We sell servo drives and drive components to builders of robots and machine tools, who want an axis motor to go with our drives.
Please design a synchronous servo motor with a holding brake and built-in position feedback.

1. Output: 11 N m continuously at standstill, 1.9 kW at 3000 rpm, 35 N m peak.
2. Volume: 10,000 a year.
3. Drive: 400 V from a 600 V link, at most 10 A continuous and 32 A peak. It has a 24 V, 1 A brake output, a two-pole resolver input (7 V, 10 kHz) and an input for a KTY84 winding sensor.
4. Mounting: the machine's pad is 126 mm square, with a socket for a 110 j6 spigot, 4 mm deep, and four M8 threads on a 130 mm circle, on the diagonals. The screws go in from the motor's side, with standard washers. Motors may stand side by side at 140 mm spacing.
5. Shaft end: plain, 24 k6 x 50 mm, M8 centre thread to DIN 332 D. It carries 800 N sideways at mid-length; the bearings last 12,000 hours at that load and 3000 rpm, without regreasing.
6. Room: 280 mm behind the mounting face and 115 mm above the shaft axis, outlets included, plugs not. Mass up to 15 kg.
7. Quick, smooth axes: rotor inertia with brake up to 0.002 kg m², cogging up to 0.2 N m.
8. The brake holds 11 N m with its supply off.
9. Cables: M23 x 1 plugs, six-pole power and twelve-pole signal. Fitters turn each outlet by hand to front, rear or either side; neither cable may block the other.
10. Surroundings: 40 °C air, dust and splashes, IP64, no fan or coolant.
11. The feedback can be zeroed or changed with the motor on its machine.
12. We cast, mould, forge, press, machine, grind, wind, weld and coat, in house or through regular suppliers, and buy catalogue parts freely.

---

## What the brief fixes

The load cases are 800 N on the shaft end, 35 N m peak torque, and standstill torque with only air and the machine's pad for cooling. The pad sets a 126 mm square flange. The M8 screws are the hard part: their axes lie 65 mm from the centre, and washers 16 mm across must pass behind the flange. The body therefore needs four recessed corners, and these limit the magnetic circuit.

| Choice | Taken | Alternative, and why it loses |
|---|---|---|
| Body | The painted stator stack is the middle of the body | A 4 mm aluminium sleeve round it leaves 5.8 mm of yoke at the recesses, not 9.8 mm; 1.25 T becomes 2.1 T, and the steel saturates |
| Poles | 6, in 36 slots | 8 poles raise the frequency at 3000 rpm from 150 to 200 Hz, and six coils a phase no longer give one to a pole |
| Magnets | Four staggered packs | Straight rows: six slots to a pole make all poles cog together |
| Brake | Behind the stack | In front, its leads must cross the stator |
| Fixed bearing | Rear, 22 mm from the brake's pole face | Front, 141 mm away: 141 x 12e-6 x 40 K moves the 0.3 mm gap by 0.07 mm |

From the mounting face the body has a 41 mm front shield, 100 mm of stack, a 53 mm rear shield, a 43 mm resolver housing and the cover, which ends at 250 mm.

## Torque from a 72 mm bore

A magnet's face is 28.8 x 95 mm over the four packs. At about 0.85 T it gives 2.3 mWb a pole. Each phase has six coils of 17 turns, so the constant is 3 x 4.44 x 150 Hz x 102 x 0.966 x 2.3 mWb / 314 rad/s = 1.44 N m/A. Standstill torque takes about 8 A. Peak torque at 28 A needs 1.25 N m/A, which leaves 13 % for saturation. The voltage at 3000 rpm is about 260 V between lines.

Teeth 3.3 mm wide carry 0.85 x 6.28 / 3.3 / 0.97 = 1.7 T. The running gap over the band is (72 - 70.8) / 2 = 0.6 mm.

The end turns of each phase lie in a tier of their own, with film rings between tiers. A U-shaped wedge laps each slot liner, so copper is at least 3 mm from iron along any surface.

## Smooth running with one key

Cogging repeats every 10 degrees, so the four packs are turned 2.5 degrees against each other. This costs about 1 % of torque. All rotor sheets share one outline with four keyways, and each pack goes on the shaft's single key by a different one. The keyways lie near 0, 180, 240 and 300 degrees; over the four packs the empty ones largely balance one another, and the end discs are drilled for the rest.

Sheets interlock by pegs of 3.02 mm in pits of 3.00 mm. The last sheet of a pack must have no pegs, or packs could not be turned freely. It has three radial slots, 3.0 x 3.4 mm: their flanks grip the pegs, and their length takes up scatter in the pegs' spacing.

## Shaft and bearings

The bearing centres are 178 mm apart, and the load acts 45 mm ahead of the front one. The front bearing sees 800 x 223 / 178 = 1,000 N, the rear one 200 N. A 6205 with a 14 kN rating gives 14³ million turns, or 15,000 h at 3000 rpm. The rear bearing is a 6204.

The most stressed section is the 24.4 mm relief behind the front bearing: 34,600 N mm / 1,426 mm³ = 24 MPa in rotating bending. Even a notch factor of 4 makes that only 97 MPa, and C45 endures about 250 MPa; 35 N m adds 12 MPa in shear.

A lock ring, M50 x 1, clamps the rear bearing's outer ring. The front one floats against a wave spring of 140 N.

## Brake gap, resolver zero and outlets

The bought 13 N m brake is screwed to the rear bulkhead. Shim packs at both ends of its hub set the gap by 0.4 mm either way. A sheet guard keeps leads off the armature.

The resolver's rotor is keyed in line with the core. Its stator turns in a bored nest until a clamp ring holds it, all under the rear cover.

The outlets are bought M23 receptacles with 270 degree swivels. They stand 14 mm to each side of the centre line, so a barrel's axis passes 15 mm from the other elbow.

## Leads, earth and sealing

Three power leads, earth and two brake leads come from the power outlet; six resolver and two sensor leads go to the signal outlet. Small plugs part stator, brake, sensor and resolver, so the castings come apart without cutting wire. Earth goes to a screw in the rear shield, and on through two spring pins to the stack and front shield.

Sealant closes both ends of the stack, O-rings the housing joint and outlets, and a flat gasket the cover.

## Pieces at 10,000 a year

| Pieces | Material | Process, and what it asks |
|---|---|---|
| Shields, housing, cover | Aluminium A380 | Die casting: draft, even walls, cored holes. All but the cover are then turned, drilled and tapped; slides form the front shield's screw scoops |
| Stator and register sheets | Electrical steel M400-50A | Progressive die; stack welded in two side grooves |
| Rotor and parting sheets | Steel DC01 | Stamped and interlocked in the die |
| Liners, wedges, phase barriers | PET | Film, cut and formed |
| Label | PET | Steel-rule die |
| Shaft | Steel C45 | Turned, key seats milled, seats ground |
| Lock ring | 11SMnPb30 | Turned from tube, drilled |
| Balancing discs | Aluminium 5052-H32 | Stamped |
| Lead guard | Galvanised DX51D | Stamped, formed |
| Clamp ring | Stainless 304 | Stamped |
| Cover gasket | FKM | Steel-rule die |

Magnets, band material, wire, bearings, brake, resolver, receptacles, plugs, O-rings and screws are bought.

## Building against the magnets' pull

1. Stack, weld, line, wind and varnish the stator, outer phase first.
2. Build the rear shield with power outlet and brake.
3. Press the packs on the shaft, glue and band the magnets, balance, and fit the brake hub and front bearing.
4. Join rotor and rear end on the bench, and prove the brake gap with a feeler.
5. Set the stator on the front shield, then lower the rotor and rear end in together, guided at both ends.
6. Tighten four M5 x 180 tie screws. At 6 kN each and a friction of 0.1, the joints hold 24,000 x 0.1 x 0.06 = 144 N m.
7. Fit the resolver rotor and housing, then the resolver stator. Lock the rotor with direct current, zero, clamp and close.

For service, the cover's four screws give access to the resolver.

## Check against the brief

The model that follows still has the outlets that miss their target, and no lip seal at the shaft exit. Its release waits for the buyer's answer on the outlets, for that seal, and for the heat and brake figures asked for below.

| Need | Verdict |
|---|---|
| 11 N m at standstill | To be tested: 3 x (8 A)² x 0.7 ohm hot = 134 W of copper loss, and 19 W in the brake; over 0.13 m² that is 1.2 kW/m². At about 12 W/m² K, air of 40 °C alone would leave the surface at 138 °C, above the film's limit, so the pad must take part of the heat. How much has to be worked out before release; if the pad can't take it, the stack must grow |
| 1.9 kW at 3000 rpm; 35 N m | To be tested: 6 N m for heat, 28 A for saturation |
| 10,000 a year | To be tested: dies suit the volume, the line's rate is not proven |
| Drive | 8 of 10 A, 260 of 400 V and, for the brake, 0.8 of 1 A met by calculation; resolver and sensor match; 28 A peak to be tested |
| Mounting, 140 mm spacing | Met: 126 mm wide, 0.5 mm beside each washer, spigot 3.5 mm high for the 4 mm socket |
| Shaft end and load | Met: 24 k6 x 50 with M8 centre thread; 97 MPa at the notch, of about 250 MPa |
| 12,000 h | Rating life met, 15,000 h; grease life to be tested |
| Length, height | Met: 250 of 280 mm, 101 of 115 mm |
| Mass | Estimated at 12.5 to 13.5 kg; to be weighed |
| Inertia | Met by calculation: core 0.0010, magnets 0.0005, brake and rest 0.0003, together 0.0018 of 0.002 kg m² |
| Cogging | To be tested |
| Holding torque | Met cold by the brake's rating, 13 N m; not shown hot, when its magnet is weaker. The maker's hot figure must reach 11 N m, or a stronger brake is needed |
| Outlets | Missed in two of 16 pairings: each outlet reaches all four directions, but the power outlet turned across the body blocks a signal cable to the front, and the signal outlet turned across blocks a power cable to the rear. Raising the signal outlet to the 115 mm limit puts the barrels' axes only 3 + 14 = 17 mm apart in height, and each barrel is 25 mm thick. Question to the buyer: can the machines do without these two pairings? If not, lower outlets have to be worked out, for the axes need at least 25 - 17 = 8 mm more between them |
| IP64 | Not shown: the shaft exit still needs a lip seal; then the whole motor is to be tested |
| Feedback service | Met, from the rear, where the axis is free to turn while the feedback is zeroed; the brake is off meanwhile, so service instructions, still to be written, must go with each motor and demand that a hanging axis is first propped and the motor's shaft uncoupled from it, and that the axis is homed again afterwards |

I accept these weak spots, except the first, which stays open:

- The shaft exit has no lip seal; it has only the front bearing's own, and nothing seals round that bearing's floating outer ring. Room for a lip seal has to be made in the mouth of the front shield's hub.
- PET film limits the winding to about 130 °C, though the wire is class F. The drive's sensor limit must respect that.
- A forward pull above 140 N overcomes the preload and opens the brake gap slightly. The brief gives no axial load.
- The front shield's wall is only about 2.6 mm behind the screw scoops.

design.py (build123d, millimetres) builds the pieces and their assembly, and ends with product, the parts list, where each made piece names the folder of its shop programs. Its other words: bodies: what moves as one, the first standing still; joins: how the copies of a body hold; joints: a tree, each at 0 in the pose drawn; holds_by: the pair that keeps a setting, or hand, or load; stops: copies that meet at the end of a range; cables: drawn only; order: each copy with the way it comes from, and how far; show: about six seconds of the product at work; stands: false if it is held, hung or bolted down; mounted: what a wall, door or bench holds; carries: the load of its use; yearly: how many are made in a year; spec: the ratings, loads, sizes and flows of such a product; drives: what moves each axis; tools: tool points with their payload. Part 1 of 3:

FILE: design.py
"""Synchronous servo motor, 126 frame: 11 N m, 3000 rpm, 6 poles, holding brake, resolver, two swivel connectors.

Pieces on the motor's axis are built along their own z, which runs from the shaft end to the cover; their y is up.
"""
import math

from build123d import *


# ---- Body: stations from the mounting face
HALF = 63                        # half the square, and the height of the axis
NOTCH, NOTCH_R, EDGE_R = 39, 10, 6      # corner recesses: their walls from the axis, root and edge radius
TAIL_NOTCH, TAIL_EDGE_R = 40, 4.5       # the same on housing and cover
FRONT_LEN, STACK_LEN, REAR_LEN, HOUSING_LEN, LENGTH = 41, 100, 53, 43, 250
GASKET_T, GASKET_GAP = 1.5, 1.2         # free, and squeezed until the cover's collars seat
REAR_AT = FRONT_LEN + STACK_LEN
HOUSING_AT = REAR_AT + REAR_LEN
COVER_AT = HOUSING_AT + HOUSING_LEN + GASKET_GAP
COVER_LEN = LENGTH - COVER_AT

# ---- Die castings
DRAFT, CORE_DRAFT, PIN_DRAFT = 0.75, 1.4, 1.5   # outside, inside, on core pins
STOCK = 0.5                              # on faces that are machined
WALL, TOP_WALL, ROOM_ROOT, ROOM_FILLET = 4, 5.4, 12.5, 2        # the top wall carries a receptacle
FLOOR_FILLET = 0.6                       # round the floor of the rear shield's room
ROOM_NOTCH, SCREW_BOSS_D = 34.5, 11.6    # inside of the corner recesses, 3 clear of the end turns
REGISTER_D, REGISTER_H, REGISTER_PLAY, REGISTER_W = 112, 2, 0.1, 8      # four lugs of this width
PILOT_PLAY, CLIP_PLAY = 0.06, 0.05       # in a turned pilot, and behind a circlip
LOBE = (55, 31.5)                        # screw places beside the corner recesses
TIE_HOLES = [(LOBE[0], LOBE[1]), (-LOBE[1], LOBE[0]), (-LOBE[0], -LOBE[1]), (LOBE[1], -LOBE[0])]
SPARE_HOLES = [(-x, y) for x, y in TIE_HOLES]
STACK_DOWEL = SPARE_HOLES[3]
DOWEL_D, DOWEL_LEN, DOWEL_HOLE = 8, 14, 8.1
EARTH_PIN_WALL, EARTH_PIN_SLIT = 1.5, 1.2                # spring pins of the dowel's size clock the stack and earth it
LEAD_IN = 0.5
CLEAR = {3: 3.4, 4: 4.5, 5: 5.5}
TAP_DRILL = {3: 2.5, 4: 3.3, 5: 4.2, 8: 6.8}
PITCH = {3: 0.5, 4: 0.7, 5: 0.8, 8: 1.25}

FLANGE_T, FLANGE_D, FLANGE_EDGE_R = 9, 156, 1.5
SPIGOT_D, SPIGOT_H = 110, 3.5
BOLT_CIRCLE, BOLT_HOLE = 130, 9
SCOOP_D, SCOOP_END, SCOOP_FILLET = 21, 38, 2.5
SCOOP_DEPTH = 8.5                        # from the hole's axis to the root: room for an M8 washer (ISO 7089)
SCOOP_ARC, SCOOP_BLEND, SCOOP_FLARE = 70, 10, 40     # its flanks run out into the walls of the corner recess: the root's arc to each side, the blend's radius, the angle from the diagonal
DISH_D, DISH_DEPTH, DISH_FILLET = 104, 6, 4
HUB_D, HUB_FACE, MOUTH_D = 63, 2.5, 50
HUB_END, RIB_END, RIB_T, DISH_WALL, FLANGE_WEB = 29, 17, 3.5, 3.5, 4.5
FRONT_CLIP_AT = 8
TIE_WAY, TIE_THREAD_AT, TIE_TAP, TIE_DRILL = 7, 19, 13, 15      # the tie screws' threads lie deep

# ---- Bearings (bore, outside, width, inner ring) and circlips (seat, groove, thickness, groove width, back, lug)
FRONT_BEARING, REAR_BEARING = (25, 52, 15, 33.6), (20, 47, 14, 28.6)    # 6205 and 6204
CLIP_52 = (52, 55, 2, 2.15, 4.7, 6.7)                                                                # DIN 472
CLIP_26, CLIP_25, CLIP_20 = (26, 24.9, 1.2, 1.3, 3.1, 4.5), (25, 23.9, 1.2, 1.3, 3, 4.4), (20, 19, 1.2, 1.3, 2.6, 4)     # DIN 471
BALL_R, RACE_DEPTH = 4, 1.2
BEARING_WAVE = (42, 51, 0.5, 2.5, 4)     # wave spring: inside, outside, thickness, fitted height, waves
FRONT_BEARING_AT = FRONT_CLIP_AT + CLIP_52[2] + BEARING_WAVE[3]

# ---- Rear shield, from its joint face
BULKHEAD, LIP_D, LIP_T = 48, 41, 2
BOSS_D, BOSS_END = 56, 68.5
LOCK_THREAD, LOCK_PITCH, LOCK_RELIEF = 50, 1, (50.4, 2)       # the lock ring's thread, and its relief: diameter, width
LOCK_AT = BULKHEAD + LIP_T + REAR_BEARING[2]
LOCK_RELIEF_END = LOCK_AT + 0.3
LOCK_T, LOCK_BORE, LOCK_EDGE, LOCK_CIRCLE, LOCK_HOLE = BOSS_END - LOCK_AT, 36, 0.7, 43, 3      # two holes take a pin spanner
TIE_SEAT, TIE_BORE, TIE_LEN = 47, 9.8, 180
BRAKE_PAD_D, PAD_H, BRAKE_CIRCLE, BRAKE_SCREWS = 81, 0.5, 71, 4
SEAL_GROOVE = (107, 111, 1.15)           # inside, outside, depth
EARTH, EARTH_BOSS_D, EARTH_FACE = (-48, 0), 9, 45
EARTH_CORED = 7                          # a core pin thins the earth boss; the rest of its hole is drilled
LUG_T, EARTH_WASHER = 0.8, (4.3, 9, 0.5)
WAY_R, SENSOR_WAY, SOCKET_WAY, PHASE_WAY = 46, 75, 107, 140   # ways through the bulkhead: their radius, and the angle of each
WAY_W, PHASE_WAY_LEN, WAY_DRAFT = 9, 20, 3                    # the plugs on the stator's leads pass through them
GROMMET_BORE, GROMMET_LIP = 3.5, 0.7
HOUSING_DOWEL = (0, -46)
M4_LEAD, M4_TAP, M4_DRILL, SINK_D = 3.1, 10.5, 12.5, 9.4
REAR_BEARING_AT = REAR_AT + BULKHEAD + LIP_T

# ---- Resolver housing, from its joint face
PARTING, PARTING_STEP = 11, 0.4          # the die's parting shows as a step on both sides
FLOOR_T, SOCKET_END, NEST_D = 3.5, 16, 63
WINDOW_W, WINDOW_FROM, WINDOW_TO = 11.4, 97, 147      # windows in the floor; the long one clears the phase plug and its leads
HOUSING_SEAT, HOUSING_BORE, CORE_PIN_D = 36, 8.2, 6.4      # under the heads of its screws, and the cored holes
RESOLVER_D, RESOLVER_LEN, RESOLVER_RIM_D, RESOLVER_RIM_T, RESOLVER_GAP_D = 52, 22, 57, 2.5, 33   # size 21
RESOLVER_AT = HOUSING_AT + SOCKET_END + 1
RIM_SEAT = RESOLVER_AT - HOUSING_AT + RESOLVER_LEN - RESOLVER_RIM_T
CLAMP_FACE = RIM_SEAT + RESOLVER_RIM_T - 0.15      # under the rim's top, so that the ring always bears on the rim
CLAMP_CIRCLE, CLAMP_BOSS_D, CLAMP_START = 68, 8, 30
CLAMP_T, CLAMP_ID, CLAMP_OD, CLAMP_EAR_D = 1.5, 53, 63, 10
ZERO_NOTCH = (3, 1.5)                    # two notches in the resolver's rim take the key that turns it to zero: width, depth
M3_TAP, M3_DRILL = 8, 10

# ---- Cover
COVER_EDGE_R = 2.5
COVER_WALL, COVER_WELL_D, COVER_COLLAR_D = 3, 8.2, 8
GASKET_HOLE = COVER_COLLAR_D + 0.4
COVER_RIM, COVER_LIP_D, COVER_LIP_H, COVER_SEAT, COVER_BOSS_D = 3.2, 108, 3, 6, 15

# ---- Stator
SHEET_T = 0.5
SLOTS, POLES, BORE_D = 36, 6, 72
TOOTH_W, SLOT_MOUTH, SLOT_START, SLOT_END = 3.3, 1.8, 36.8, 47      # SLOT_END: centre of the round slot bottom
GROOVE_R = 0.8                           # weld groove along both sides
LINER_T, LINER_OUT = 0.25, 3             # the liner runs up to the tooth tips
WEDGE_AT, WEDGE_LAP = 37.9, 3            # the wedge is a U inside it: centre of its round, and the length of its legs
CORE_AT, CORE_LEN = FRONT_LEN + REGISTER_H, STACK_LEN - 2 * REGISTER_H
SLOT_HALF = 180 / SLOTS
SLOT_R = SLOT_END * math.sin(math.radians(SLOT_HALF)) - TOOTH_W / 2
COILS, COIL_SPAN, FIRST_COIL = SLOTS // 2, 5 * 360 / SLOTS, 10
TIER_T, TIER_PITCH, INNER_TIER = 4.4, 4.7, 39      # the end turns of each phase lie in a tier of their own
TIERS = [INNER_TIER + k * TIER_PITCH for k in range(3)]
BUNDLE_W, BUNDLE_EDGE_R, LINK_D = 6.4, 1.2, 2.6    # LINK_D: the wire from coil to coil, in its glass sleeve
COIL_STRAIGHT, COIL_NECK, COIL_ARCH = LINER_OUT + 0.5, 4.5, 8
ARCH_FOOT = COIL_STRAIGHT + COIL_NECK
COIL_TOP = CORE_AT + CORE_LEN + ARCH_FOOT + COIL_ARCH
BARRIER_W, BARRIER_GAP = COIL_ARCH + 3, 0.5        # a barrier stands 3 above the end turns; its seam in degrees
PHASE_STARTS = (170, 210, 250)           # first coils of U, V and W: 40 degrees apart, which is 120 electrical
SENSOR_D, SENSOR_LEN = 3, 9
SENSOR_R, SENSOR_ANGLE, SENSOR_AT = TIERS[2] + (TIER_T + SENSOR_D) / 2, 70, COIL_TOP - COIL_ARCH / 2
LABEL, LABEL_AT = (36, 47, 0.2), (63, -5)

# ---- Rotor
ROTOR_SHEET_T, ROTOR_D, CORE_BORE = 1, 63, 30
LIGHT_D, LIGHT_CIRCLE, RIB_R = 9, 46, 1.6
INTERLOCK_D, INTERLOCK_FIT, INTERLOCK_H, INTERLOCK_CIRCLE, INTERLOCKS, INTERLOCK_START = 3, 0.02, 0.5, 52, 3, 90
PARTING_SLOT = 3.4                       # length of the parting sheet's radial slots, which are as wide as the pits
PACKS, STAGGER = 4, 2.5                  # each pack is turned a quarter of a slot against the last
PACK_LEN = CORE_LEN / PACKS
PACK_STEPS, KEYWAY_PLAY = (0, 180, 240, 300), 0.1
MAGNET_D, MAGNET_W, GLUE = 70, 28, 0.04
BAND_T, DISC_T = 0.4, 3

# ---- Shaft: end 24 k6 x 50 (DIN 748) with centre hole DIN 332 D M8
END_D, END_LEN, END_CHAMFER = 24, 50, 1
CENTRE_TAP, CENTRE_DRILL, CENTRE_MOUTH = 19, 25, 12
TAIL_CENTRE, UNDERCUT = 4, 0.3
SEAT_FIT, KNURL_FIT = 0.01, 0.04         # k5 seats, and the knurl under the core
SHOULDER_D, HUB_SEAT_D, NECK_D, TAIL_D, NUT_D = 33, 26, 25.6, 12, 10
SHAFT_END = 246
THREAD_AT, RELIEF_W, RELIEF_D = RESOLVER_AT + RESOLVER_LEN - 2, 2.5, 8.4
CORE_KEY, BRAKE_KEY, RESOLVER_KEY = (8, 7, 90, 4), (8, 7, 18, 4), (4, 4, 12, 2.5)      # DIN 6885 A: width, height, length, depth in the shaft

# ---- Brake, released
BRAKE_D, BRAKE_LEN, BRAKE_BORE, BRAKE_GAP = 80, 20, 30, 0.3
PRELOAD_SHIFT = 0.05                     # the wave spring moves the rotor so far back in the rear bearing, which is drawn centred
ARMATURE_D, ARMATURE_T, LEAF_T, HUB_FLANGE_D, HUB_LEN = 76, 4.1, 0.6, 62, 20
SHIM = (26.1, 37, 0.5)                   # DIN 988, a pack at each end of the hub; what one gains the other loses, so the gap is set by 0.4 either way
BRAKE_AT = REAR_AT + BULKHEAD - BRAKE_LEN
ARMATURE_AT = BRAKE_AT - BRAKE_GAP - PRELOAD_SHIFT - ARMATURE_T
HUB_AT = ARMATURE_AT - LEAF_T - HUB_LEN
HUB_SHOULDER, HUB_CLIP_AT = HUB_AT - SHIM[2], HUB_AT + HUB_LEN + SHIM[2]
KEY_SEATS = [(CORE_KEY, CORE_BORE, CORE_AT + CORE_LEN / 2), (BRAKE_KEY, HUB_SEAT_D, HUB_AT + HUB_LEN / 2), (RESOLVER_KEY, TAIL_D, RESOLVER_AT + RESOLVER_LEN / 2)]
GUARD_T, GUARD_W, GUARD_SPAN, GUARD_LEG = 0.8, 19, 170, 2
GUARD_AT, GUARD_SCREW_AT, GUARD_SCREWS = 163.5, 177, (20, 160)

# ---- Connectors: bought rotatable receptacles. A base stands on its seat; the elbow turns on it, barrel along its x
SEAT_HEIGHT, SEAT_WALL, SEAT_D = 62.2, 5, 28
BASE_THREAD, BASE_PITCH = 20, 1.5                                # M20 x 1.5, IEC 60423
CONNECTOR_Y = 14                         # to each side, so that either plug passes the other elbow
POWER_AT, SIGNAL_AT = (157, -CONNECTOR_Y), (215, CONNECTOR_Y)
POWER_AIM, SIGNAL_AIM, SWIVEL = 185, 46, 270
POWER_MIDDLE, SIGNAL_MIDDLE = 225, 45    # of the swing: each reaches front, rear and both sides, and never points at the other
BASE_D, BASE_H, BASE_FLATS, BASE_RIM = 27, 4, 25, 1.5
BASE_GROOVE = (20.6, 24.6, 1.15)         # for the O-ring under it: inside, outside, depth
ELBOW_D, ELBOW_H, ELBOW_EDGE_R = 26, 39, 1
POWER_Z, SIGNAL_Z = 21, 24               # the barrels' axes above the seats: the signal collar reaches almost to its cap
ELBOW_BOSS_D, ELBOW_BOSS_END = 25, 17
SWIVEL_D, SWIVEL_PLAY, SWIVEL_TOP, ELBOW_WAY_D, ELBOW_ROOF = 20, 0.06, 9, 11, 2
SWIVEL_BEAD = (19, 5, 6)                 # holds the elbow down: diameter, from, to
STOP_D, STOP_H, STOP_ANGLE = 17, 2, 30   # a lug of the elbow runs in a track of the base
SLEEVE_T, GATHER = 0.4, 0.55             # wall of the leads' sleeve, and their spread in it against that of the contacts
BARREL_SEAT_D, BARREL_TAIL, BARREL_BORE = 21.5, 5.5, 19
COLLAR_D, COLLAR_LEN, BARREL_LEN, PLUG_THREAD, PLUG_RELIEF = 25, 6, 15, 23, (21.4, 1.6)       # M23 x 1 for the nut of the cable's plug
INSERT_LIP_D, INSERT_MOUTH, INSERT_FLOOR, PIN_TIP, EARTH_LEAD = 21.8, 17.4, 5, 13, 1.5        # the earth pin makes first
CRIMP_LEN, CRIMP_WALL, SHROUD = 3, 0.4, 5.5                      # each crimp lies so deep in a chamber of its own
EARTH_SPRING = (1.6, 0.6, 126)           # from the earth pin to the shell, between the brake's pins: width, thickness, angle
POWER_PINS = [(0, 0)] + [(6 * math.sin(math.radians(72 * k)), 6 * math.cos(math.radians(72 * k))) for k in range(5)]
SIGNAL_PINS = [(r * math.sin(math.radians(a)), r * math.cos(math.radians(a))) for r, a in [(6.2, 20 + 40 * k) for k in range(9)] + [(2.4, 120 * k) for k in range(3)]]

# ---- Inner plugs (pitch, columns, rows, the socket's length, the plug's length outside it)
PHASE_PLUG, RESOLVER_PLUG, PAIR_PLUG = (4.2, 3, 1, 24, 10), (2.5, 3, 2, 17, 7), (2.5, 2, 1, 17, 7)
SOCKET_RIM, PLUG_RIM, PLUG_NOSE, CONTACT_DEPTH = 1.5, 0.6, 7, 3
LATCH_W, LATCH_T, LATCH_H = 2.5, 0.8, 0.6
PANEL_HOLE, PHASE_MOUTH = (19.4, 9), 13  # the phase socket's window in the bulkhead, and how far it stands out behind
PEG_D, PEG_LEN, PEG_V = 3, 3.4, 4        # the small sockets are pushed into drilled holes, so far above the axis
BRAKE_PEG, SENSOR_PEG, RESOLVER_PEG = (48, PEG_V), (39, PEG_V), (49, PEG_V)

UP = (Align.CENTER, Align.CENTER, Align.MIN)


# ======================================================================== sketches and tools

def slope(degrees):
    return math.tan(math.radians(degrees))


def polar(radius, degrees):
    return radius * math.cos(math.radians(degrees)), radius * math.sin(math.radians(degrees))


def level(z):
    return Plane.XY.offset(z)


def outline(z=0, notch=NOTCH, edge=EDGE_R, inset=0, side=0):
    """The body's section: a square with four recessed corners, less inset all round and side at both flanks."""
    wide, high, wall = HALF - inset - side, HALF - inset, notch - inset
    with BuildSketch(level(z)) as section:
        Rectangle(2 * wide, 2 * wall)
        Rectangle(2 * wall, 2 * high)
        fillet([v for v in section.vertices() if max(abs(v.X), abs(v.Y)) < wall + 1], NOTCH_R + inset)
        fillet([v for v in section.vertices() if max(abs(v.X), abs(v.Y)) > wide - 0.01], max(edge - inset, 1.5))
    return section.sketch


def room(z, bosses, top=TOP_WALL):
    """The room inside shields and housing: it follows the outside, less a boss at each screw."""
    bay, notch = HALF - WALL, ROOM_NOTCH
    with BuildSketch(level(z)) as section:
        Rectangle(2 * bay, 2 * notch)
        with Locations((0, (WALL - top) / 2)):
            Rectangle(2 * notch, 2 * HALF - WALL - top)
        fillet([v for v in section.vertices() if max(abs(v.X), abs(v.Y)) < notch + 1], ROOM_ROOT)
        with Locations(*bosses):
            Circle(SCREW_BOSS_D / 2, mode=Mode.SUBTRACT)
        fillet([v for v in section.vertices() if max(abs(v.X), abs(v.Y)) > notch + ROOM_ROOT + 0.1 and min(abs(v.X), abs(v.Y)) > notch / 2], ROOM_FILLET)
    return section.sketch


def drafted(section, height, angle, edge=0):
    """A boss, or the core of a pocket, up or down from its section: its sides lean in by the angle, and its far edge may be rounded."""
    root = Plane(section.face().center(), z_dir=(0, 0, math.copysign(1, height)))
    with BuildPart() as prism:
        extrude(section, abs(height), dir=root.z_dir)
        draft(prism.faces().filter_by(Axis.Z, reverse=True), root, angle)
        if edge:
            fillet(prism.faces().sort_by(Axis(root.origin, root.z_dir))[-1].edges(), edge)
    return prism.part


def register_lugs(z):
    """Four lugs on the corner walls, with stock; the room's core gives them their inner face."""
    with BuildSketch(level(z)) as section:
        with PolarLocations(REGISTER_D / 2 - 2, 4, 45):
            RectangleRounded(4 + 2 * STOCK, REGISTER_W, 1)
    return section.sketch


def profile(*points):
    """A half section (radius, z) to revolve about z."""
    with BuildSketch(Plane.XZ) as section:
        Polygon(*points, align=None)
    return section.sketch


def rounded_profile(*points):
    """A half section whose corners (radius, z, fillet) are rounded."""
    with BuildSketch(Plane.XZ) as section:
        Polygon(*[p[:2] for p in points], align=None)
        for r, z, radius in [p for p in points if len(p) == 3]:
            fillet(section.vertices().sort_by_distance((r, z, 0))[0], radius)
    return section.sketch


def ring(inside, outside, z0, z1):
    return profile((inside / 2, z0), (outside / 2, z0), (outside / 2, z1), (inside / 2, z1))


def circles(places, d, z):
    with BuildSketch(level(z)) as section:
        with Locations(*places):
            Circle(d / 2)
    return section.sketch


def around(circle, count, start=0):
    return [polar(circle / 2, start + k * 360 / count) for k in range(count)]


def tapped(thread, full, drilled):
    """A blind tapped hole with its drill point, from z = 0 down."""
    core = TAP_DRILL[thread] / 2
    with BuildPart() as hole:
        revolve(profile((0, 0), (thread / 2, 0), (thread / 2, -full), (core, -full), (core, -drilled), (0, -drilled - core * slope(20))), Axis.Z)
    return hole.part


def reamed(d, full):
    """The reamed mouth of a cored hole, from z = 0 down; the drill runs on past the reamer."""
    core = d / 2 - 0.1
    with BuildPart() as hole:
        revolve(profile((0, 0), (d / 2 + 0.3, 0), (d / 2, -0.3), (d / 2, -full), (core, -full), (core, -full - 1), (0, -full - 1 - core * slope(20))), Axis.Z)
    return hole.part


def facing_front(x, y, z):
    return Location((x, y, z), (180, 0, 0))


def seat_plane(at, start):
    """The seat of a receptacle in the coordinates of the casting that starts at that station: x along the motor, z up."""
    return Plane((at[1], SEAT_HEIGHT, at[0] - start), x_dir=(0, 0, 1), z_dir=(0, 1, 0))


def connector_seat():
    """What is cut for a receptacle: spot face and thread."""
    r = BASE_THREAD / 2
    with BuildPart() as cut:
        revolve(profile((0, 2), (SEAT_D / 2, 2), (SEAT_D / 2, 0), (r, 0), (r, -SEAT_WALL - 2), (0, -SEAT_WALL - 2)), Axis.Z)
    return cut.part


def opening(angle, length, width, z):
    """A round or oblong opening on the circle of the wire ways."""
    with BuildSketch(level(z)) as section:
        with PolarLocations(WAY_R, 1, angle):
            SlotOverall(length, width, rotation=90) if length > width else Circle(width / 2)
    return section.sketch


def bulkhead_ways(z, grow=0):
    """The cored ways of the phase leads and the sensor's leads, and the window of the phase socket."""
    with BuildSketch(level(z)) as section:
        add(opening(PHASE_WAY, PHASE_WAY_LEN + grow, WAY_W + grow, 0))
        add(opening(SENSOR_WAY, 0, WAY_W + grow, 0))
        with PolarLocations(WAY_R, 1, SOCKET_WAY):
            RectangleRounded(PANEL_HOLE[1] + grow, PANEL_HOLE[0] + grow, 1)
    return section.sketch


def floor_windows(z, grow=0):
    with BuildSketch(level(z)) as section:
        with BuildLine() as middle:
            CenterArc((0, 0), WAY_R, WINDOW_FROM, WINDOW_TO - WINDOW_FROM)
        SlotArc(middle.wire(), WINDOW_W + grow)
        add(opening(SENSOR_WAY, 0, WINDOW_W + grow, 0))
    return section.sketch


# ======================================================================== castings

def scoop():
    """The scoop behind a flange hole, open toward +x; a slide of the die forms it."""
    axis, r, reach = BOLT_CIRCLE / 2 - SCOOP_DEPTH + SCOOP_D / 2, SCOOP_D / 2, 8
    with BuildPart() as cut:
        with BuildSketch(level(FLANGE_T)):
            with BuildLine():
                root = CenterArc((axis, 0), r, 180, -SCOOP_ARC)
                blend = JernArc(root @ 1, root % 1, SCOOP_BLEND, SCOOP_FLARE + SCOOP_ARC - 90)
                flank = PolarLine(blend @ 1, reach, SCOOP_FLARE)
                Line(flank @ 1, ((flank @ 1).X, 0))
                mirror(about=Plane.XZ)
            make_face()
        extrude(amount=SCOOP_END, dir=(0, 0, 1))
        # the roof opens out for draft; the floor is the screw's seat and stays flat
        split(bisect_by=Plane((axis, 0, SCOOP_END), z_dir=(-slope(PIN_DRAFT), 0, 1)), keep=Keep.BOTTOM)
        fillet(cut.faces().sort_by(Axis.Z)[-1].edges().sort_by(Axis.X)[:-1], SCOOP_FILLET)
    return cut.part


def cast_front_shield():
    floor, back = DISH_DEPTH + DISH_WALL, FRONT_LEN + STOCK
    tip, hub, dish, mouth = -SPIGOT_H - STOCK, HUB_D / 2, DISH_D / 2, MOUTH_D / 2 - STOCK
    with BuildPart() as shield:
        with BuildSketch(level(-STOCK)):
            Rectangle(2 * HALF, 2 * HALF)
            Circle(FLANGE_D / 2, mode=Mode.INTERSECT)
        extrude(amount=FLANGE_T + STOCK, taper=DRAFT)
        fillet(shield.edges().group_by(Axis.Z)[-1].filter_by(GeomType.CIRCLE), FLANGE_EDGE_R)
        extrude(outline(-STOCK), back + STOCK, taper=DRAFT)
        # register lugs, room, bearing hub with its ribs, and the cored holes of tie screws and dowel
        extrude(register_lugs(back).mirror(level(back)), REGISTER_H, dir=(0, 0, 1), taper=3)
        add(drafted(room(back + REGISTER_H, [*TIE_HOLES, STACK_DOWEL], top=WALL), FLANGE_WEB - back - REGISTER_H, CORE_DRAFT), mode=Mode.SUBTRACT)
        revolve(rounded_profile((0, 0), (dish + DISH_WALL, 0), (dish + DISH_WALL - 0.6, floor, DISH_FILLET + DISH_WALL), (hub - 1, floor, 1.5), (hub - 1.8, HUB_END, 1), (0, HUB_END)), Axis.Z)
        with BuildSketch(level(FLANGE_WEB)):
            for start, wall in ((45, SPIGOT_D / 2), (0, HALF - WALL + 1)):
                with PolarLocations((hub - 3 + wall) / 2, 4, start):
                    Rectangle(wall - hub + 3, RIB_T)
        extrude(amount=RIB_END - FLANGE_WEB, taper=3)
        extrude(circles(TIE_HOLES, TIE_WAY, back), TIE_THREAD_AT - back, taper=PIN_DRAFT, mode=Mode.SUBTRACT)
        extrude(circles(TIE_HOLES, TAP_DRILL[5] - 0.5, TIE_THREAD_AT), 1 - TIE_DRILL, taper=PIN_DRAFT, mode=Mode.SUBTRACT)
        extrude(circles([STACK_DOWEL], DOWEL_D - 0.6, back), DISH_DEPTH - back, taper=PIN_DRAFT, mode=Mode.SUBTRACT)
        # spigot, dish and cored bore
        revolve(profile((0, -STOCK), (SPIGOT_D / 2 + STOCK + 0.2, -STOCK), (SPIGOT_D / 2 + STOCK, tip), (0, tip)), Axis.Z)
        revolve(rounded_profile((0, tip), (dish, tip), (dish - 0.6, DISH_DEPTH, DISH_FILLET), (hub + 0.4, DISH_DEPTH, 1.5), (hub, HUB_FACE - STOCK),
                                (mouth, HUB_FACE - STOCK), (mouth - 0.3, FRONT_CLIP_AT + 1), (FRONT_BEARING[1] / 2 - 2 * STOCK, FRONT_CLIP_AT + 1),
                                (FRONT_BEARING[1] / 2 - 0.3, HUB_END), (0, HUB_END)), Axis.Z, mode=Mode.SUBTRACT)
        with PolarLocations(0, 4, 45):
            add(scoop(), mode=Mode.SUBTRACT)
    return shield.part


def make_front_shield():
    seat, mouth, spigot, register = FRONT_BEARING[1] / 2, MOUTH_D / 2, SPIGOT_D / 2, (REGISTER_D - REGISTER_PLAY) / 2
    groove, groove_end, lug = CLIP_52[1] / 2, FRONT_CLIP_AT + CLIP_52[3], FRONT_LEN + REGISTER_H - 0.2
    with BuildPart() as shield:
        add(cast_front_shield())
        # mounting face and spigot
        revolve(profile((45, -6), (45, -SPIGOT_H), (spigot - LEAD_IN, -SPIGOT_H), (spigot, -SPIGOT_H + LEAD_IN), (spigot, 0), (85, 0), (85, -6)), Axis.Z, mode=Mode.SUBTRACT)
        # hub face, mouth, circlip groove and bearing seat H6
        revolve(profile((0, 0), (HUB_D / 2 + 2, 0), (HUB_D / 2 + 2, HUB_FACE), (mouth + LEAD_IN, HUB_FACE), (mouth, HUB_FACE + LEAD_IN), (mouth, FRONT_CLIP_AT),
                        (groove, FRONT_CLIP_AT), (groove, groove_end), (seat, groove_end), (seat, HUB_END - 1), (seat + 1, HUB_END), (0, HUB_END)), Axis.Z, mode=Mode.SUBTRACT)
        # joint face and register
        revolve(profile((45, lug + 2), (45, lug), (register - LEAD_IN, lug), (register, lug - LEAD_IN), (register, FRONT_LEN), (85, FRONT_LEN), (85, lug + 2)), Axis.Z, mode=Mode.SUBTRACT)
        extrude(circles(around(BOLT_CIRCLE, 4, 45), BOLT_HOLE, 0), FLANGE_T + 1, mode=Mode.SUBTRACT)
        with Locations(*[(x, y, TIE_THREAD_AT) for x, y in TIE_HOLES]):
            add(tapped(5, TIE_TAP, TIE_DRILL), mode=Mode.SUBTRACT)
        with Locations((*STACK_DOWEL, FRONT_LEN)):
            add(reamed(DOWEL_D, DOWEL_LEN / 2), mode=Mode.SUBTRACT)
    return shield.part


def cast_rear_shield():
    front, back, seat = -STOCK - REGISTER_H, REAR_LEN + STOCK, REAR_BEARING[1] / 2
    floor = BULKHEAD + PAD_H
    with BuildPart() as shield:
        extrude(outline(-STOCK), back + STOCK, taper=DRAFT)
        # register lugs, room, bosses for the housing's screws and the earth lug, brake pad, bearing boss
        extrude(register_lugs(-STOCK), -REGISTER_H, taper=3)
        add(drafted(room(front, [*TIE_HOLES, STACK_DOWEL]), floor - front, CORE_DRAFT, FLOOR_FILLET), mode=Mode.SUBTRACT)
        extrude(circles(SPARE_HOLES[:3], SCREW_BOSS_D - 0.6, floor + PAD_H), REAR_LEN - M4_DRILL - 3 - floor - PAD_H, taper=3)
        extrude(circles([EARTH], EARTH_BOSS_D + 1, floor), EARTH_FACE - STOCK - floor, taper=5)
        extrude(circles([(0, 0)], BRAKE_PAD_D, floor), BULKHEAD - STOCK - floor, taper=20)
        extrude(circles([(0, 0)], BOSS_D + 3 * STOCK, back), BOSS_END - REAR_LEN, taper=1.5)
        # cored bore and holes
        revolve(profile((0, BULKHEAD - 1), (LIP_D / 2 - STOCK, BULKHEAD - 1), (LIP_D / 2 - STOCK - 0.2, BULKHEAD + LIP_T + STOCK), (seat - 2 * STOCK, BULKHEAD + LIP_T + STOCK),
                        (seat - 0.4, LOCK_AT), (seat + 0.3, LOCK_AT), (seat + 0.6, BOSS_END + STOCK), (0, BOSS_END + STOCK)), Axis.Z, mode=Mode.SUBTRACT)
        extrude(bulkhead_ways(back), floor - back, dir=(0, 0, 1), taper=-WAY_DRAFT, mode=Mode.SUBTRACT)
        extrude(circles(TIE_HOLES, TIE_BORE, back), TIE_SEAT - back, taper=4, mode=Mode.SUBTRACT)
        extrude(circles(TIE_HOLES, TIE_WAY + 0.4, -STOCK), TIE_SEAT + STOCK, taper=1.2, mode=Mode.SUBTRACT)
        extrude(circles([STACK_DOWEL], DOWEL_D - 0.6, -STOCK), back + STOCK - M4_DRILL, taper=PIN_DRAFT, mode=Mode.SUBTRACT)
        extrude(circles(SPARE_HOLES, M4_LEAD, back), -M4_DRILL, taper=PIN_DRAFT, mode=Mode.SUBTRACT)
        extrude(circles([EARTH], M4_LEAD, back), -EARTH_CORED, taper=PIN_DRAFT, mode=Mode.SUBTRACT)
    return shield.part


def make_rear_shield():
    seat, register, lug, boss = REAR_BEARING[1] / 2, (REGISTER_D - REGISTER_PLAY) / 2, -REGISTER_H + 0.2, (BOSS_D - PILOT_PLAY) / 2
    shoulder = BULKHEAD + LIP_T
    relief, lock, runout = LOCK_RELIEF[0] / 2, LOCK_THREAD / 2, LOCK_RELIEF_END - LOCK_RELIEF[1]
    with BuildPart() as shield:
        add(cast_rear_shield())
        # joint face and register; brake face
        revolve(profile((45, -4), (45, lug), (register - LEAD_IN, lug), (register, lug + LEAD_IN), (register, 0), (85, 0), (85, -4)), Axis.Z, mode=Mode.SUBTRACT)
        revolve(ring(0, BRAKE_PAD_D + 2, BULKHEAD - 1, BULKHEAD), Axis.Z, mode=Mode.SUBTRACT)
        # lip, bearing seat H6, the lock ring's thread with its relief, the housing's pilot and the rear face
        revolve(profile((0, BULKHEAD), (LIP_D / 2 + 0.3, BULKHEAD), (LIP_D / 2, BULKHEAD + 0.3), (LIP_D / 2, shoulder), (seat, shoulder), (seat, runout - LEAD_IN), (seat + LEAD_IN, runout),
                        (relief, runout), (relief, LOCK_RELIEF_END), (lock, LOCK_RELIEF_END), (lock, BOSS_END), (boss - LEAD_IN, BOSS_END),
                        (boss, BOSS_END - LEAD_IN), (boss, REAR_LEN), (85, REAR_LEN), (85, BOSS_END + 2), (0, BOSS_END + 2)), Axis.Z, mode=Mode.SUBTRACT)
        revolve(ring(*SEAL_GROOVE[:2], REAR_LEN - SEAL_GROOVE[2], REAR_LEN), Axis.Z, mode=Mode.SUBTRACT)
        # holes
        extrude(circles([BRAKE_PEG], PEG_D, REAR_LEN), -8, mode=Mode.SUBTRACT)
        extrude(circles([HOUSING_DOWEL], DOWEL_D, REAR_LEN), -8, mode=Mode.SUBTRACT)
        extrude(circles([EARTH], EARTH_BOSS_D + 3, EARTH_FACE), -1, mode=Mode.SUBTRACT)
        extrude(circles([EARTH], 4, EARTH_FACE), REAR_LEN - EARTH_FACE, mode=Mode.SUBTRACT)
        with Locations(*[(x, y, REAR_LEN) for x, y in around(BRAKE_CIRCLE, BRAKE_SCREWS, 45)]):
            CounterSinkHole(CLEAR[4] / 2, SINK_D / 2, depth=8, counter_sink_angle=90)
        with Locations(*[(x, y, REAR_LEN) for x, y in SPARE_HOLES]):
            add(tapped(4, M4_TAP, M4_DRILL), mode=Mode.SUBTRACT)
        with Locations(facing_front(*STACK_DOWEL, 0)):
            add(reamed(DOWEL_D, DOWEL_LEN / 2), mode=Mode.SUBTRACT)
        with Locations(seat_plane(POWER_AT, REAR_AT)):
            add(connector_seat(), mode=Mode.SUBTRACT)
    return shield.part


def make_lock_ring():
    """Clamps the rear bearing's outer ring against the shield's lip; it clears the bearing's seal."""
    r, bore = LOCK_THREAD / 2, LOCK_BORE / 2
    with BuildPart() as lock:
        revolve(profile((bore, LEAD_IN), (LIP_D / 2 - LEAD_IN, LEAD_IN), (LIP_D / 2, 0), (r - LOCK_EDGE, 0), (r, LOCK_EDGE), (r, LOCK_T - LOCK_EDGE), (r - LOCK_EDGE, LOCK_T), (bore, LOCK_T)), Axis.Z)
        extrude(circles(around(LOCK_CIRCLE, 2), LOCK_HOLE, 0), LOCK_T, mode=Mode.SUBTRACT)
    return lock.part


def cast_housing():
    back, nest, clamps = HOUSING_LEN + STOCK, RIM_SEAT + STOCK, around(CLAMP_CIRCLE, 3, CLAMP_START)
    with BuildPart() as housing:
        extrude(outline(PARTING, TAIL_NOTCH, TAIL_EDGE_R), back - PARTING, taper=DRAFT)
        add(drafted(outline(PARTING, TAIL_NOTCH, TAIL_EDGE_R, side=PARTING_STEP), -PARTING - STOCK, 1.1))
        # room, and the resolver's nest with three clamp bosses
        add(drafted(room(back, TIE_HOLES + SPARE_HOLES), FLOOR_T - back, CORE_DRAFT), mode=Mode.SUBTRACT)
        with BuildSketch(level(FLOOR_T)) as tower:
            Circle(NEST_D / 2)
            with Locations(*clamps):
                Circle(CLAMP_BOSS_D / 2 + 0.85)
            fillet([v for v in tower.vertices() if abs(math.hypot(v.X, v.Y) - NEST_D / 2) < 0.01 and abs(v.Y) > 0.01], ROOM_FILLET)
        extrude(amount=nest - FLOOR_T, taper=CORE_DRAFT)
        extrude(circles(clamps, CLAMP_BOSS_D, nest), CLAMP_FACE - RIM_SEAT, taper=CORE_DRAFT)
        fillet(housing.edges().filter_by_position(Axis.Z, FLOOR_T - 0.01, FLOOR_T + 0.01), 0.8)
        # cored bore and holes, and the windows for leads and plugs
        revolve(profile((0, -STOCK), (BOSS_D / 2 - 0.3, -STOCK), (BOSS_D / 2 - 2 * STOCK, SOCKET_END - STOCK), (RESOLVER_D / 2 - 2 * STOCK, SOCKET_END - STOCK),
                        (RESOLVER_D / 2 - 0.3, nest), (0, nest)), Axis.Z, mode=Mode.SUBTRACT)
        extrude(circles(SPARE_HOLES, HOUSING_BORE, back), HOUSING_SEAT - back, taper=3, mode=Mode.SUBTRACT)
        extrude(circles(SPARE_HOLES, CORE_PIN_D, -STOCK), HOUSING_SEAT + STOCK, taper=PIN_DRAFT, mode=Mode.SUBTRACT)
        extrude(circles(TIE_HOLES, CORE_PIN_D, -STOCK), HOUSING_LEN - M4_DRILL - 2.5, taper=PIN_DRAFT, mode=Mode.SUBTRACT)
        extrude(circles(TIE_HOLES, M4_LEAD, back), -M4_DRILL, taper=PIN_DRAFT, mode=Mode.SUBTRACT)
        extrude(circles(clamps, CORE_PIN_D, -STOCK), CLAMP_FACE - M3_DRILL - 2, taper=PIN_DRAFT, mode=Mode.SUBTRACT)
        extrude(floor_windows(-STOCK), FLOOR_T + 2 * STOCK, dir=(0, 0, 1), taper=-WAY_DRAFT, mode=Mode.SUBTRACT)
    return housing.part


def make_housing():
    socket, pilot, rim = BOSS_D / 2, RESOLVER_D / 2, RESOLVER_RIM_D / 2 + 0.5
    with BuildPart() as housing:
        add(cast_housing())
        # both joint faces, socket H7, the resolver's pilot H7 and seat, the clamp bosses' faces
        revolve(profile((0, -1), (85, -1), (85, 0), (socket + LEAD_IN, 0), (socket, LEAD_IN), (socket, SOCKET_END), (pilot, SOCKET_END), (pilot, RIM_SEAT - LEAD_IN),
                        (pilot + LEAD_IN, RIM_SEAT), (rim, RIM_SEAT), (rim, CLAMP_FACE), (42, CLAMP_FACE), (42, HOUSING_LEN), (85, HOUSING_LEN), (85, HOUSING_LEN + 1),
                        (0, HOUSING_LEN + 1)), Axis.Z, mode=Mode.SUBTRACT)
        extrude(circles([HOUSING_DOWEL], DOWEL_HOLE, 0), FLOOR_T + 1, mode=Mode.SUBTRACT)
        extrude(circles([SENSOR_PEG, RESOLVER_PEG], PEG_D, 0), FLOOR_T + 1, mode=Mode.SUBTRACT)
        with Locations(*[(x, y, HOUSING_LEN) for x, y in TIE_HOLES]):
            add(tapped(4, M4_TAP, M4_DRILL), mode=Mode.SUBTRACT)
        with Locations(*[(x, y, CLAMP_FACE) for x, y in around(CLAMP_CIRCLE, 3, CLAMP_START)]):
            add(tapped(3, M3_TAP, M3_DRILL), mode=Mode.SUBTRACT)
        with Locations(seat_plane(SIGNAL_AT, HOUSING_AT)):
            add(connector_seat(), mode=Mode.SUBTRACT)
    return housing.part


def make_cover():
    floor, lip = COVER_LEN - COVER_WALL, COVER_LIP_D / 2
    with BuildPart() as cover:
        extrude(outline(0, TAIL_NOTCH, TAIL_EDGE_R), COVER_LEN, taper=1.5)
        fillet(cover.edges().group_by(Axis.Z)[-1], COVER_EDGE_R)
        # room, centring lip and screw wells
        extrude(outline(0, TAIL_NOTCH, TAIL_EDGE_R, COVER_RIM), floor, taper=3.2, mode=Mode.SUBTRACT)
        fillet(cover.edges().filter_by_position(Axis.Z, floor - 0.01, floor + 0.01), 0.8)
        # eight bosses press the gasket round the cover's screws and round the wells of the housing's; four collars stop the squeeze
        extrude(circles(TIE_HOLES + SPARE_HOLES, COVER_BOSS_D, floor + 0.3), -floor - 0.3, taper=3.2)
        extrude(circles(SPARE_HOLES, HOUSING_BORE, 0), floor, taper=3.2, mode=Mode.SUBTRACT)
        extrude(circles(TIE_HOLES, COVER_COLLAR_D, 0), -GASKET_GAP, taper=3.2)
        revolve(rounded_profile((lip + 1.2, floor + 1), (lip + 1.2, floor), (lip + 0.1, floor, 0.8), (lip - 0.55, -COVER_LIP_H, 0.8), (lip - 2.6, -COVER_LIP_H, 0.8),
                                (lip - 3.3, floor, 0.8), (lip - 4.4, floor), (lip - 4.4, floor + 1)), Axis.Z)
        extrude(circles(TIE_HOLES, COVER_WELL_D, COVER_LEN), COVER_SEAT - COVER_LEN, taper=4, mode=Mode.SUBTRACT)
        extrude(circles(TIE_HOLES, CLEAR[4] + 0.9, -GASKET_GAP), COVER_SEAT + GASKET_GAP, taper=3.4, mode=Mode.SUBTRACT)
    return cover.part


def make_gasket():
    with BuildPart() as gasket:
        with BuildSketch():
            add(outline(0, TAIL_NOTCH, TAIL_EDGE_R, 0.7))
            add(room(0, TIE_HOLES + SPARE_HOLES), mode=Mode.SUBTRACT)
            with Locations(*TIE_HOLES):
                Circle(GASKET_HOLE / 2, mode=Mode.SUBTRACT)
        extrude(amount=GASKET_T)
    return gasket.part


# ======================================================================== stator

def slot_corners(inset=0, start=SLOT_START):
    """One flank of a slot on +x, parallel to its tooth: where it starts, and where it meets the round bottom."""
    r, a = SLOT_R - inset, math.radians(SLOT_HALF)
    end = (SLOT_END - r * math.sin(a), r * math.cos(a))
    return (start, end[1] - (end[0] - start) * math.tan(a)), end


def slot(inset=0, start=SLOT_START):
    (x0, y0), (x1, y1) = slot_corners(inset, start)
    with BuildSketch() as section:
        with BuildLine():
            Polyline((x1, y1), (x0, y0), (x0, -y0), (x1, -y1))
            ThreePointArc((x1, -y1), (SLOT_END + SLOT_R - inset, 0), (x1, y1))
        make_face()
    return section.sketch


def sheet_blank():
    """What all sheets of the stack share: outline, grooves, and holes for tie screws and stacking pins."""
    with BuildSketch() as section:
        add(outline())
        with GridLocations(2 * HALF, 0, 2, 1):
            Circle(GROOVE_R, mode=Mode.SUBTRACT)
        with Locations(*TIE_HOLES):
            Circle(CLEAR[5] / 2, mode=Mode.SUBTRACT)
        with Locations(*SPARE_HOLES):
            Circle(DOWEL_D / 2, mode=Mode.SUBTRACT)
    return section.sketch


def make_stator_sheet():
    with BuildPart() as sheet:
        with BuildSketch():
            add(sheet_blank())
            Circle(BORE_D / 2, mode=Mode.SUBTRACT)
            with PolarLocations(0, SLOTS, SLOT_HALF):
                add(slot(), mode=Mode.SUBTRACT)
            with PolarLocations(BORE_D / 2, SLOTS, SLOT_HALF):
                Rectangle(3, SLOT_MOUTH, mode=Mode.SUBTRACT)
        extrude(amount=SHEET_T)
    return sheet.part


def make_register_sheet():
    with BuildPart() as sheet:
        with BuildSketch():
            add(sheet_blank())
            Circle(REGISTER_D / 2, mode=Mode.SUBTRACT)
        extrude(amount=SHEET_T)
    return sheet.part


def wedge_radius(inset):
    """Of the round about WEDGE_AT that touches both flanks."""
    return SLOT_R - inset - (SLOT_END - WEDGE_AT) * math.sin(math.radians(SLOT_HALF))


def closed_slot(inset):
    """The slot with its mouth end rounded."""
    with BuildSketch() as section:
        add(slot(inset, WEDGE_AT - wedge_radius(inset) * math.sin(math.radians(SLOT_HALF))))
        with Locations((WEDGE_AT, 0)):
            Circle(wedge_radius(inset))
    return section.sketch


def wedge_section():
    with BuildSketch() as section:
        add(closed_slot(LINER_T))
        add(closed_slot(2 * LINER_T), mode=Mode.SUBTRACT)
        Rectangle(2 * (WEDGE_AT + WEDGE_LAP), BORE_D, mode=Mode.INTERSECT)
    return section.sketch


def make_liner():
    with BuildPart() as liner:
        with BuildSketch(level(-LINER_OUT)):
            add(slot())
            add(slot(LINER_T, SLOT_START - 1), mode=Mode.SUBTRACT)
        extrude(amount=CORE_LEN + 2 * LINER_OUT)
    return liner.part


def make_wedge():
    """Closes the slot and laps the liner from inside: the way from copper to iron is 3 mm and more."""
    with BuildPart() as wedge:
        with BuildSketch(level(-LINER_OUT)):
            add(wedge_section())
        extrude(amount=CORE_LEN + 2 * LINER_OUT)
    return wedge.part


def end_turn(tier):
    """The arch of a coil in its tier, from z = 0."""
    r, half = TIERS[tier], COIL_SPAN / 2
    leg, band = math.degrees(BUNDLE_W / 2 / r), (2 * r - TIER_T, 2 * r + TIER_T)
    with BuildPart() as arch:
        revolve(ring(*band, 0, COIL_ARCH).rotate(Axis.Z, -half - leg), Axis.Z, 2 * (half + leg))
        revolve(ring(*band, 0, COIL_ARCH - BUNDLE_W).rotate(Axis.Z, leg - half), Axis.Z, 2 * (half - leg), mode=Mode.SUBTRACT)
        _, eye, top = arch.edges().filter_by(GeomType.LINE).filter_by(Axis.Z, reverse=True).group_by(Axis.Z)
        fillet(top, BUNDLE_W)
        fillet(eye, 1)
        sides = arch.faces().sort_by(SortBy.AREA)[-2:]
        fillet([edge for side in sides for edge in side.edges() if edge.center().Z > 0.01], BUNDLE_EDGE_R)
    return arch.part


def make_coil(tier):
    """17 turns of 2 x 0.85 enamelled wire as one bundle"""
    half, neck = COIL_SPAN / 2, CORE_LEN + COIL_STRAIGHT
    arch = end_turn(tier).moved(Location((0, 0, CORE_LEN + ARCH_FOOT)))
    with BuildSketch() as bar:
        add(closed_slot(LINER_T))
        add(wedge_section(), mode=Mode.SUBTRACT)
    with BuildSketch() as throat:
        near, far = slot_corners(2 * LINER_T, SLOT_START + 0.2)[0], slot_corners(LINER_T, SLOT_END + SLOT_R - 0.6)[0]
        Polygon((near[0], -near[1]), (far[0], -far[1]), far, near, align=None)
        fillet(throat.vertices().group_by(Axis.X)[0], 0.9)
        fillet(throat.vertices().group_by(Axis.X)[-1], 2)
    with BuildPart() as coil:
        add(arch)
        for angle, foot in zip((-half, half), arch.faces().group_by(Axis.Z)[0].sort_by(Axis.Y)):
            loft([throat.face().moved(Location((0, 0, neck), (0, 0, angle))), foot], ruled=True)
        mirror(about=level(CORE_LEN / 2))
        for angle in (-half, half):
            extrude(bar.sketch.moved(Location((0, 0, -COIL_STRAIGHT), (0, 0, angle))), neck + COIL_STRAIGHT, dir=(0, 0, 1))
    return coil.part


def barrier_radius(tier):
    return TIERS[tier] + TIER_PITCH / 2


def make_barrier(tier):
    """Parts that tier from the next over the whole height of end turns and links. Its seam lies between two coils of the middle tier and is taped"""
    with BuildPart() as barrier:
        revolve(ring(2 * barrier_radius(tier) - LINER_T, 2 * barrier_radius(tier) + LINER_T, 0, BARRIER_W), Axis.Z, 360 - BARRIER_GAP)
    return barrier.part


def make_sensor():
    with BuildPart() as sensor:
        Cylinder(SENSOR_D / 2, SENSOR_LEN)
        fillet(sensor.edges().filter_by(GeomType.CIRCLE), 0.8)
    return sensor.part


def make_label():
    with BuildPart() as label:
        with BuildSketch():
            RectangleRounded(*LABEL[:2], 1)
        extrude(amount=LABEL[2])
    return label.part


# ======================================================================== rotor

def key_slot(key, diameter, at):
    """The outline of a key, or of its seat, on the floor of that seat in the top of the shaft."""
    with BuildSketch(Plane((0, diameter / 2 - key[3], at), x_dir=(0, 0, 1), z_dir=(0, 1, 0))) as section:
        SlotOverall(key[2], key[0])
    return section.sketch


def shaft_steps():
    """(diameter, from, to, chamfer), from the shaft end to the tail."""
    core, neck = CORE_AT - DISC_T, HUB_CLIP_AT + 3.5
    return [(END_D, -END_LEN, 0, END_CHAMFER),
            (FRONT_BEARING[0] + SEAT_FIT, 0, FRONT_BEARING_AT + FRONT_BEARING[2], 0.3),
            (SHOULDER_D, FRONT_BEARING_AT + FRONT_BEARING[2], core, LEAD_IN),
            (CORE_BORE + KNURL_FIT, core, HUB_SHOULDER, LEAD_IN),
            (HUB_SEAT_D + 2 * SEAT_FIT, HUB_SHOULDER, neck, 0.2),
            (NECK_D, neck, REAR_BEARING_AT, 0.3),
            (REAR_BEARING[0] + SEAT_FIT, REAR_BEARING_AT, RESOLVER_AT, LEAD_IN),
            (TAIL_D - 2 * SEAT_FIT, RESOLVER_AT, THREAD_AT, 0.3),
            (NUT_D, THREAD_AT, SHAFT_END, 0.8)]


def shaft_grooves():
    """(root, from, width): three circlip grooves, the reliefs at the shoulders, and the thread's relief."""
    steps, wide = shaft_steps(), CLIP_25[3]
    return [(CLIP_25[1], FRONT_BEARING_AT - CLIP_25[2] - CLIP_PLAY, wide),
            *[(round(d - 2 * UNDERCUT, 1), end - wide, wide) for d, _, end, _ in steps[:2]],
            (CLIP_26[1], HUB_CLIP_AT - CLIP_PLAY, wide),
            (CLIP_20[1], REAR_BEARING_AT + REAR_BEARING[2] - CLIP_PLAY, wide),
            *[(round(d - 2 * UNDERCUT, 1), start, wide) for d, start, _, _ in (steps[3], steps[4], steps[6], steps[7])],
            (RELIEF_D, THREAD_AT, RELIEF_W)]

def make_shaft():
    points = [(0, -END_LEN)]
    for k, (d, start, end, edge) in enumerate(shaft_steps()):
        points += [(d / 2 - edge, start), (d / 2, start + edge)] if k <= 2 else [(d / 2, start)]
        points += [(d / 2, end - edge), (d / 2 - edge, end)] if k >= 2 else [(d / 2, end)]
    with BuildPart() as shaft:
        revolve(profile(*points, (0, SHAFT_END)), Axis.Z)
        for root, start, width in shaft_grooves():
            revolve(ring(root, root + 2, start, start + width), Axis.Z, mode=Mode.SUBTRACT)
        with Locations(facing_front(0, 0, -END_LEN)):
            add(tapped(8, CENTRE_TAP, CENTRE_DRILL), mode=Mode.SUBTRACT)
        revolve(profile((0, -END_LEN), (CENTRE_MOUTH / 2, -END_LEN), (0, -END_LEN + CENTRE_MOUTH / 2 / slope(30))), Axis.Z, mode=Mode.SUBTRACT)
        revolve(profile((0, SHAFT_END), (TAIL_CENTRE / 2, SHAFT_END), (0, SHAFT_END - TAIL_CENTRE / 2 / slope(30))), Axis.Z, mode=Mode.SUBTRACT)
        for seat in KEY_SEATS:
            extrude(key_slot(*seat), 5, mode=Mode.SUBTRACT)
    return shaft.part


def make_key(key):
    with BuildPart() as piece:
        with BuildSketch():
            SlotOverall(key[2], key[0])
        extrude(amount=key[1])
    return piece.part


def keyway(key, diameter, z, play=0.02):
    with BuildSketch(level(z)) as section:
        Rectangle(key[0] + play, diameter / 2 - key[3] + key[1] + 0.3, align=(Align.CENTER, Align.MIN))
    return section.sketch


def pack_turn(pack):
    return (pack - (PACKS - 1) / 2) * STAGGER


def interlocks():
    return around(INTERLOCK_CIRCLE, INTERLOCKS, INTERLOCK_START)


def rotor_blank():
    """What all sheets of the rotor share. The keyways set the stagger, and tie the poles to the resolver's key."""
    with BuildSketch() as section:
        Circle(ROTOR_D / 2)
        with PolarLocations(ROTOR_D / 2, POLES, 180 / POLES):      # ribs that place the magnets
            Circle(RIB_R)
        Circle(CORE_BORE / 2, mode=Mode.SUBTRACT)
        for pack, step in enumerate(PACK_STEPS):
            add(keyway(CORE_KEY, CORE_BORE, 0, KEYWAY_PLAY).rotate(Axis.Z, -step - pack_turn(pack)), mode=Mode.SUBTRACT)
        fillet([v for v in section.vertices() if CORE_BORE / 2 + 1 < math.hypot(v.X, v.Y) < LIGHT_CIRCLE / 2], 0.4)
        with PolarLocations(LIGHT_CIRCLE / 2, POLES):              # under the poles, where the flux parts
            Circle(LIGHT_D / 2, mode=Mode.SUBTRACT)
    return section.sketch


def make_rotor_sheet():
    """Its half-sheared pegs are pressed into the pits of the next sheet."""
    with BuildPart() as sheet:
        extrude(rotor_blank(), ROTOR_SHEET_T)
        extrude(circles(interlocks(), INTERLOCK_D + INTERLOCK_FIT, ROTOR_SHEET_T), INTERLOCK_H)
        extrude(circles(interlocks(), INTERLOCK_D, 0), INTERLOCK_H, mode=Mode.SUBTRACT)
    return sheet.part


def make_parting_sheet():
    """Ends a pack: it has radial slots in place of pegs. Their flanks grip the last sheet's pegs and centre it; their length takes up the scatter of the spacing."""
    with BuildPart() as sheet:
        extrude(rotor_blank(), ROTOR_SHEET_T)
        with BuildSketch():
            with PolarLocations(INTERLOCK_CIRCLE / 2, INTERLOCKS, INTERLOCK_START):
                SlotOverall(PARTING_SLOT, INTERLOCK_D)
        extrude(amount=ROTOR_SHEET_T, mode=Mode.SUBTRACT)
    return sheet.part


def make_disc():
    """Closes the magnets' ends; it is drilled as needed when the rotor is balanced."""
    with BuildPart() as disc:
        revolve(ring(CORE_BORE, MAGNET_D, 0, DISC_T), Axis.Z)
    return disc.part


def make_magnet():
    with BuildPart() as magnet:
        with BuildSketch():
            Circle(MAGNET_D / 2)
            Circle(ROTOR_D / 2 + GLUE, mode=Mode.SUBTRACT)
            Rectangle(MAGNET_D, MAGNET_W, align=(Align.MIN, Align.CENTER), mode=Mode.INTERSECT)
        extrude(amount=PACK_LEN - 0.2)
    return magnet.part


def make_band():
    with BuildPart() as band:
        revolve(ring(MAGNET_D + GLUE, MAGNET_D + 2 * BAND_T, 0, CORE_LEN + 2 * DISC_T), Axis.Z)
    return band.part


# ======================================================================== brake and resolver

def make_brake_body():
    """Inner and outer pole with the magnet ring between them, and the room of the potted coil."""
    with BuildPart() as body:
        revolve(profile((BRAKE_BORE / 2 + 3, 0), (BRAKE_D / 2 - LEAD_IN, 0), (BRAKE_D / 2, LEAD_IN), (BRAKE_D / 2, BRAKE_LEN), (LIP_D / 2 - 0.02, BRAKE_LEN),
                        (LIP_D / 2 - 0.02, BRAKE_LEN + 1), (LIP_D / 2 - 0.4, BRAKE_LEN + 1.4), (BRAKE_BORE / 2, BRAKE_LEN + 1.4), (BRAKE_BORE / 2, 3)), Axis.Z)
        revolve(ring(48, 64, 0, 13), Axis.Z, mode=Mode.SUBTRACT)
        with Locations(*[(x, y, BRAKE_LEN) for x, y in around(BRAKE_CIRCLE, BRAKE_SCREWS, 45)]):
            add(tapped(4, 9, 11), mode=Mode.SUBTRACT)
        with Locations(*[radial(BRAKE_D / 2, a, GUARD_SCREW_AT - BRAKE_AT) for a in GUARD_SCREWS]):
            add(tapped(3, 5.5, 6.5), mode=Mode.SUBTRACT)
    return body.part


def make_brake_coil():
    with BuildPart() as coil:
        revolve(ring(48, 64, 1, 13), Axis.Z)
    return coil.part


def make_brake_hub():
    with BuildPart() as hub:
        revolve(profile((HUB_SEAT_D / 2 + LEAD_IN, 0), (20, 0), (20, HUB_LEN - 5), (HUB_FLANGE_D / 2, HUB_LEN - 4), (HUB_FLANGE_D / 2, HUB_LEN),
                        (HUB_SEAT_D / 2, HUB_LEN), (HUB_SEAT_D / 2, LEAD_IN)), Axis.Z)
        extrude(keyway(BRAKE_KEY, HUB_SEAT_D, 0), HUB_LEN, mode=Mode.SUBTRACT)
    return hub.part


def make_brake_leaf():
    """Ring spring, riveted in turn to hub and armature."""
    with BuildPart() as leaf:
        revolve(ring(44, HUB_FLANGE_D + 4, 0, LEAF_T), Axis.Z)
    return leaf.part


def make_brake_armature():
    with BuildPart() as plate:
        revolve(ring(38, ARMATURE_D, 0, ARMATURE_T), Axis.Z)
    return plate.part


def radial(radius, degrees, z):
    """A place on a round about the axis, its z outward."""
    return Plane((*polar(radius, degrees), z), x_dir=(0, 0, 1), z_dir=(*polar(1, degrees), 0)).location


def make_guard():
    """Keeps the leads off the brake's armature."""
    with BuildPart() as guard:
        revolve(ring(BRAKE_D, BRAKE_D + 2 * GUARD_T, 0, GUARD_W).rotate(Axis.Z, 90 - GUARD_SPAN / 2), Axis.Z, GUARD_SPAN)
        for end in guard.faces().filter_by(GeomType.PLANE).filter_by(Axis.Z, reverse=True):
            extrude(end, GUARD_LEG)
        with Locations(*[radial(BRAKE_D / 2, a, GUARD_SCREW_AT - GUARD_AT) for a in GUARD_SCREWS]):
            Cylinder(CLEAR[3] / 2, 4, mode=Mode.SUBTRACT)
    return guard.part


def make_resolver_stator():
    case, rim, bore, seat = RESOLVER_D / 2 - 0.015, RESOLVER_RIM_D / 2, RESOLVER_GAP_D / 2 + 0.3, RESOLVER_LEN - RESOLVER_RIM_T
    with BuildPart() as stator:
        revolve(profile((case - 2, 0), (case - LEAD_IN, 0), (case, LEAD_IN), (case, seat), (rim, seat), (rim, RESOLVER_LEN), (case - 2, RESOLVER_LEN), (case - 2, RESOLVER_LEN - 1),
                        (bore, RESOLVER_LEN - 1), (bore, 14), (bore + 2, 14), (bore + 2, 10), (bore, 10), (bore, 4), (bore + 2, 4), (bore + 2, 1), (case - 2, 1)), Axis.Z)
        with Locations((0, 0, RESOLVER_LEN - ZERO_NOTCH[1])), PolarLocations(case, 2, 90):
            Box(6, *ZERO_NOTCH, align=UP, mode=Mode.SUBTRACT)
    return stator.part


def make_resolver_rotor():
    """Wound core in front, ring transformer behind."""
    bore, hub, core = TAIL_D / 2, 10, RESOLVER_GAP_D / 2
    with BuildPart() as rotor:
        revolve(rounded_profile((bore + 0.3, 0), (hub, 0), (hub, 1), (core - 2, 1, 1.2), (core - 2, 4), (core, 4), (core, 10), (core - 2, 10), (core - 2, 13, 1.2), (hub, 13), (hub, 14),
                                (core, 14), (core, 15.5), (core - 2, 15.5), (core - 2, 19.5), (core, 19.5), (core, 21), (hub, 21), (hub, RESOLVER_LEN), (bore, RESOLVER_LEN), (bore, 0.3)), Axis.Z)
        extrude(keyway(RESOLVER_KEY, TAIL_D, 0), RESOLVER_LEN, mode=Mode.SUBTRACT)
    return rotor.part
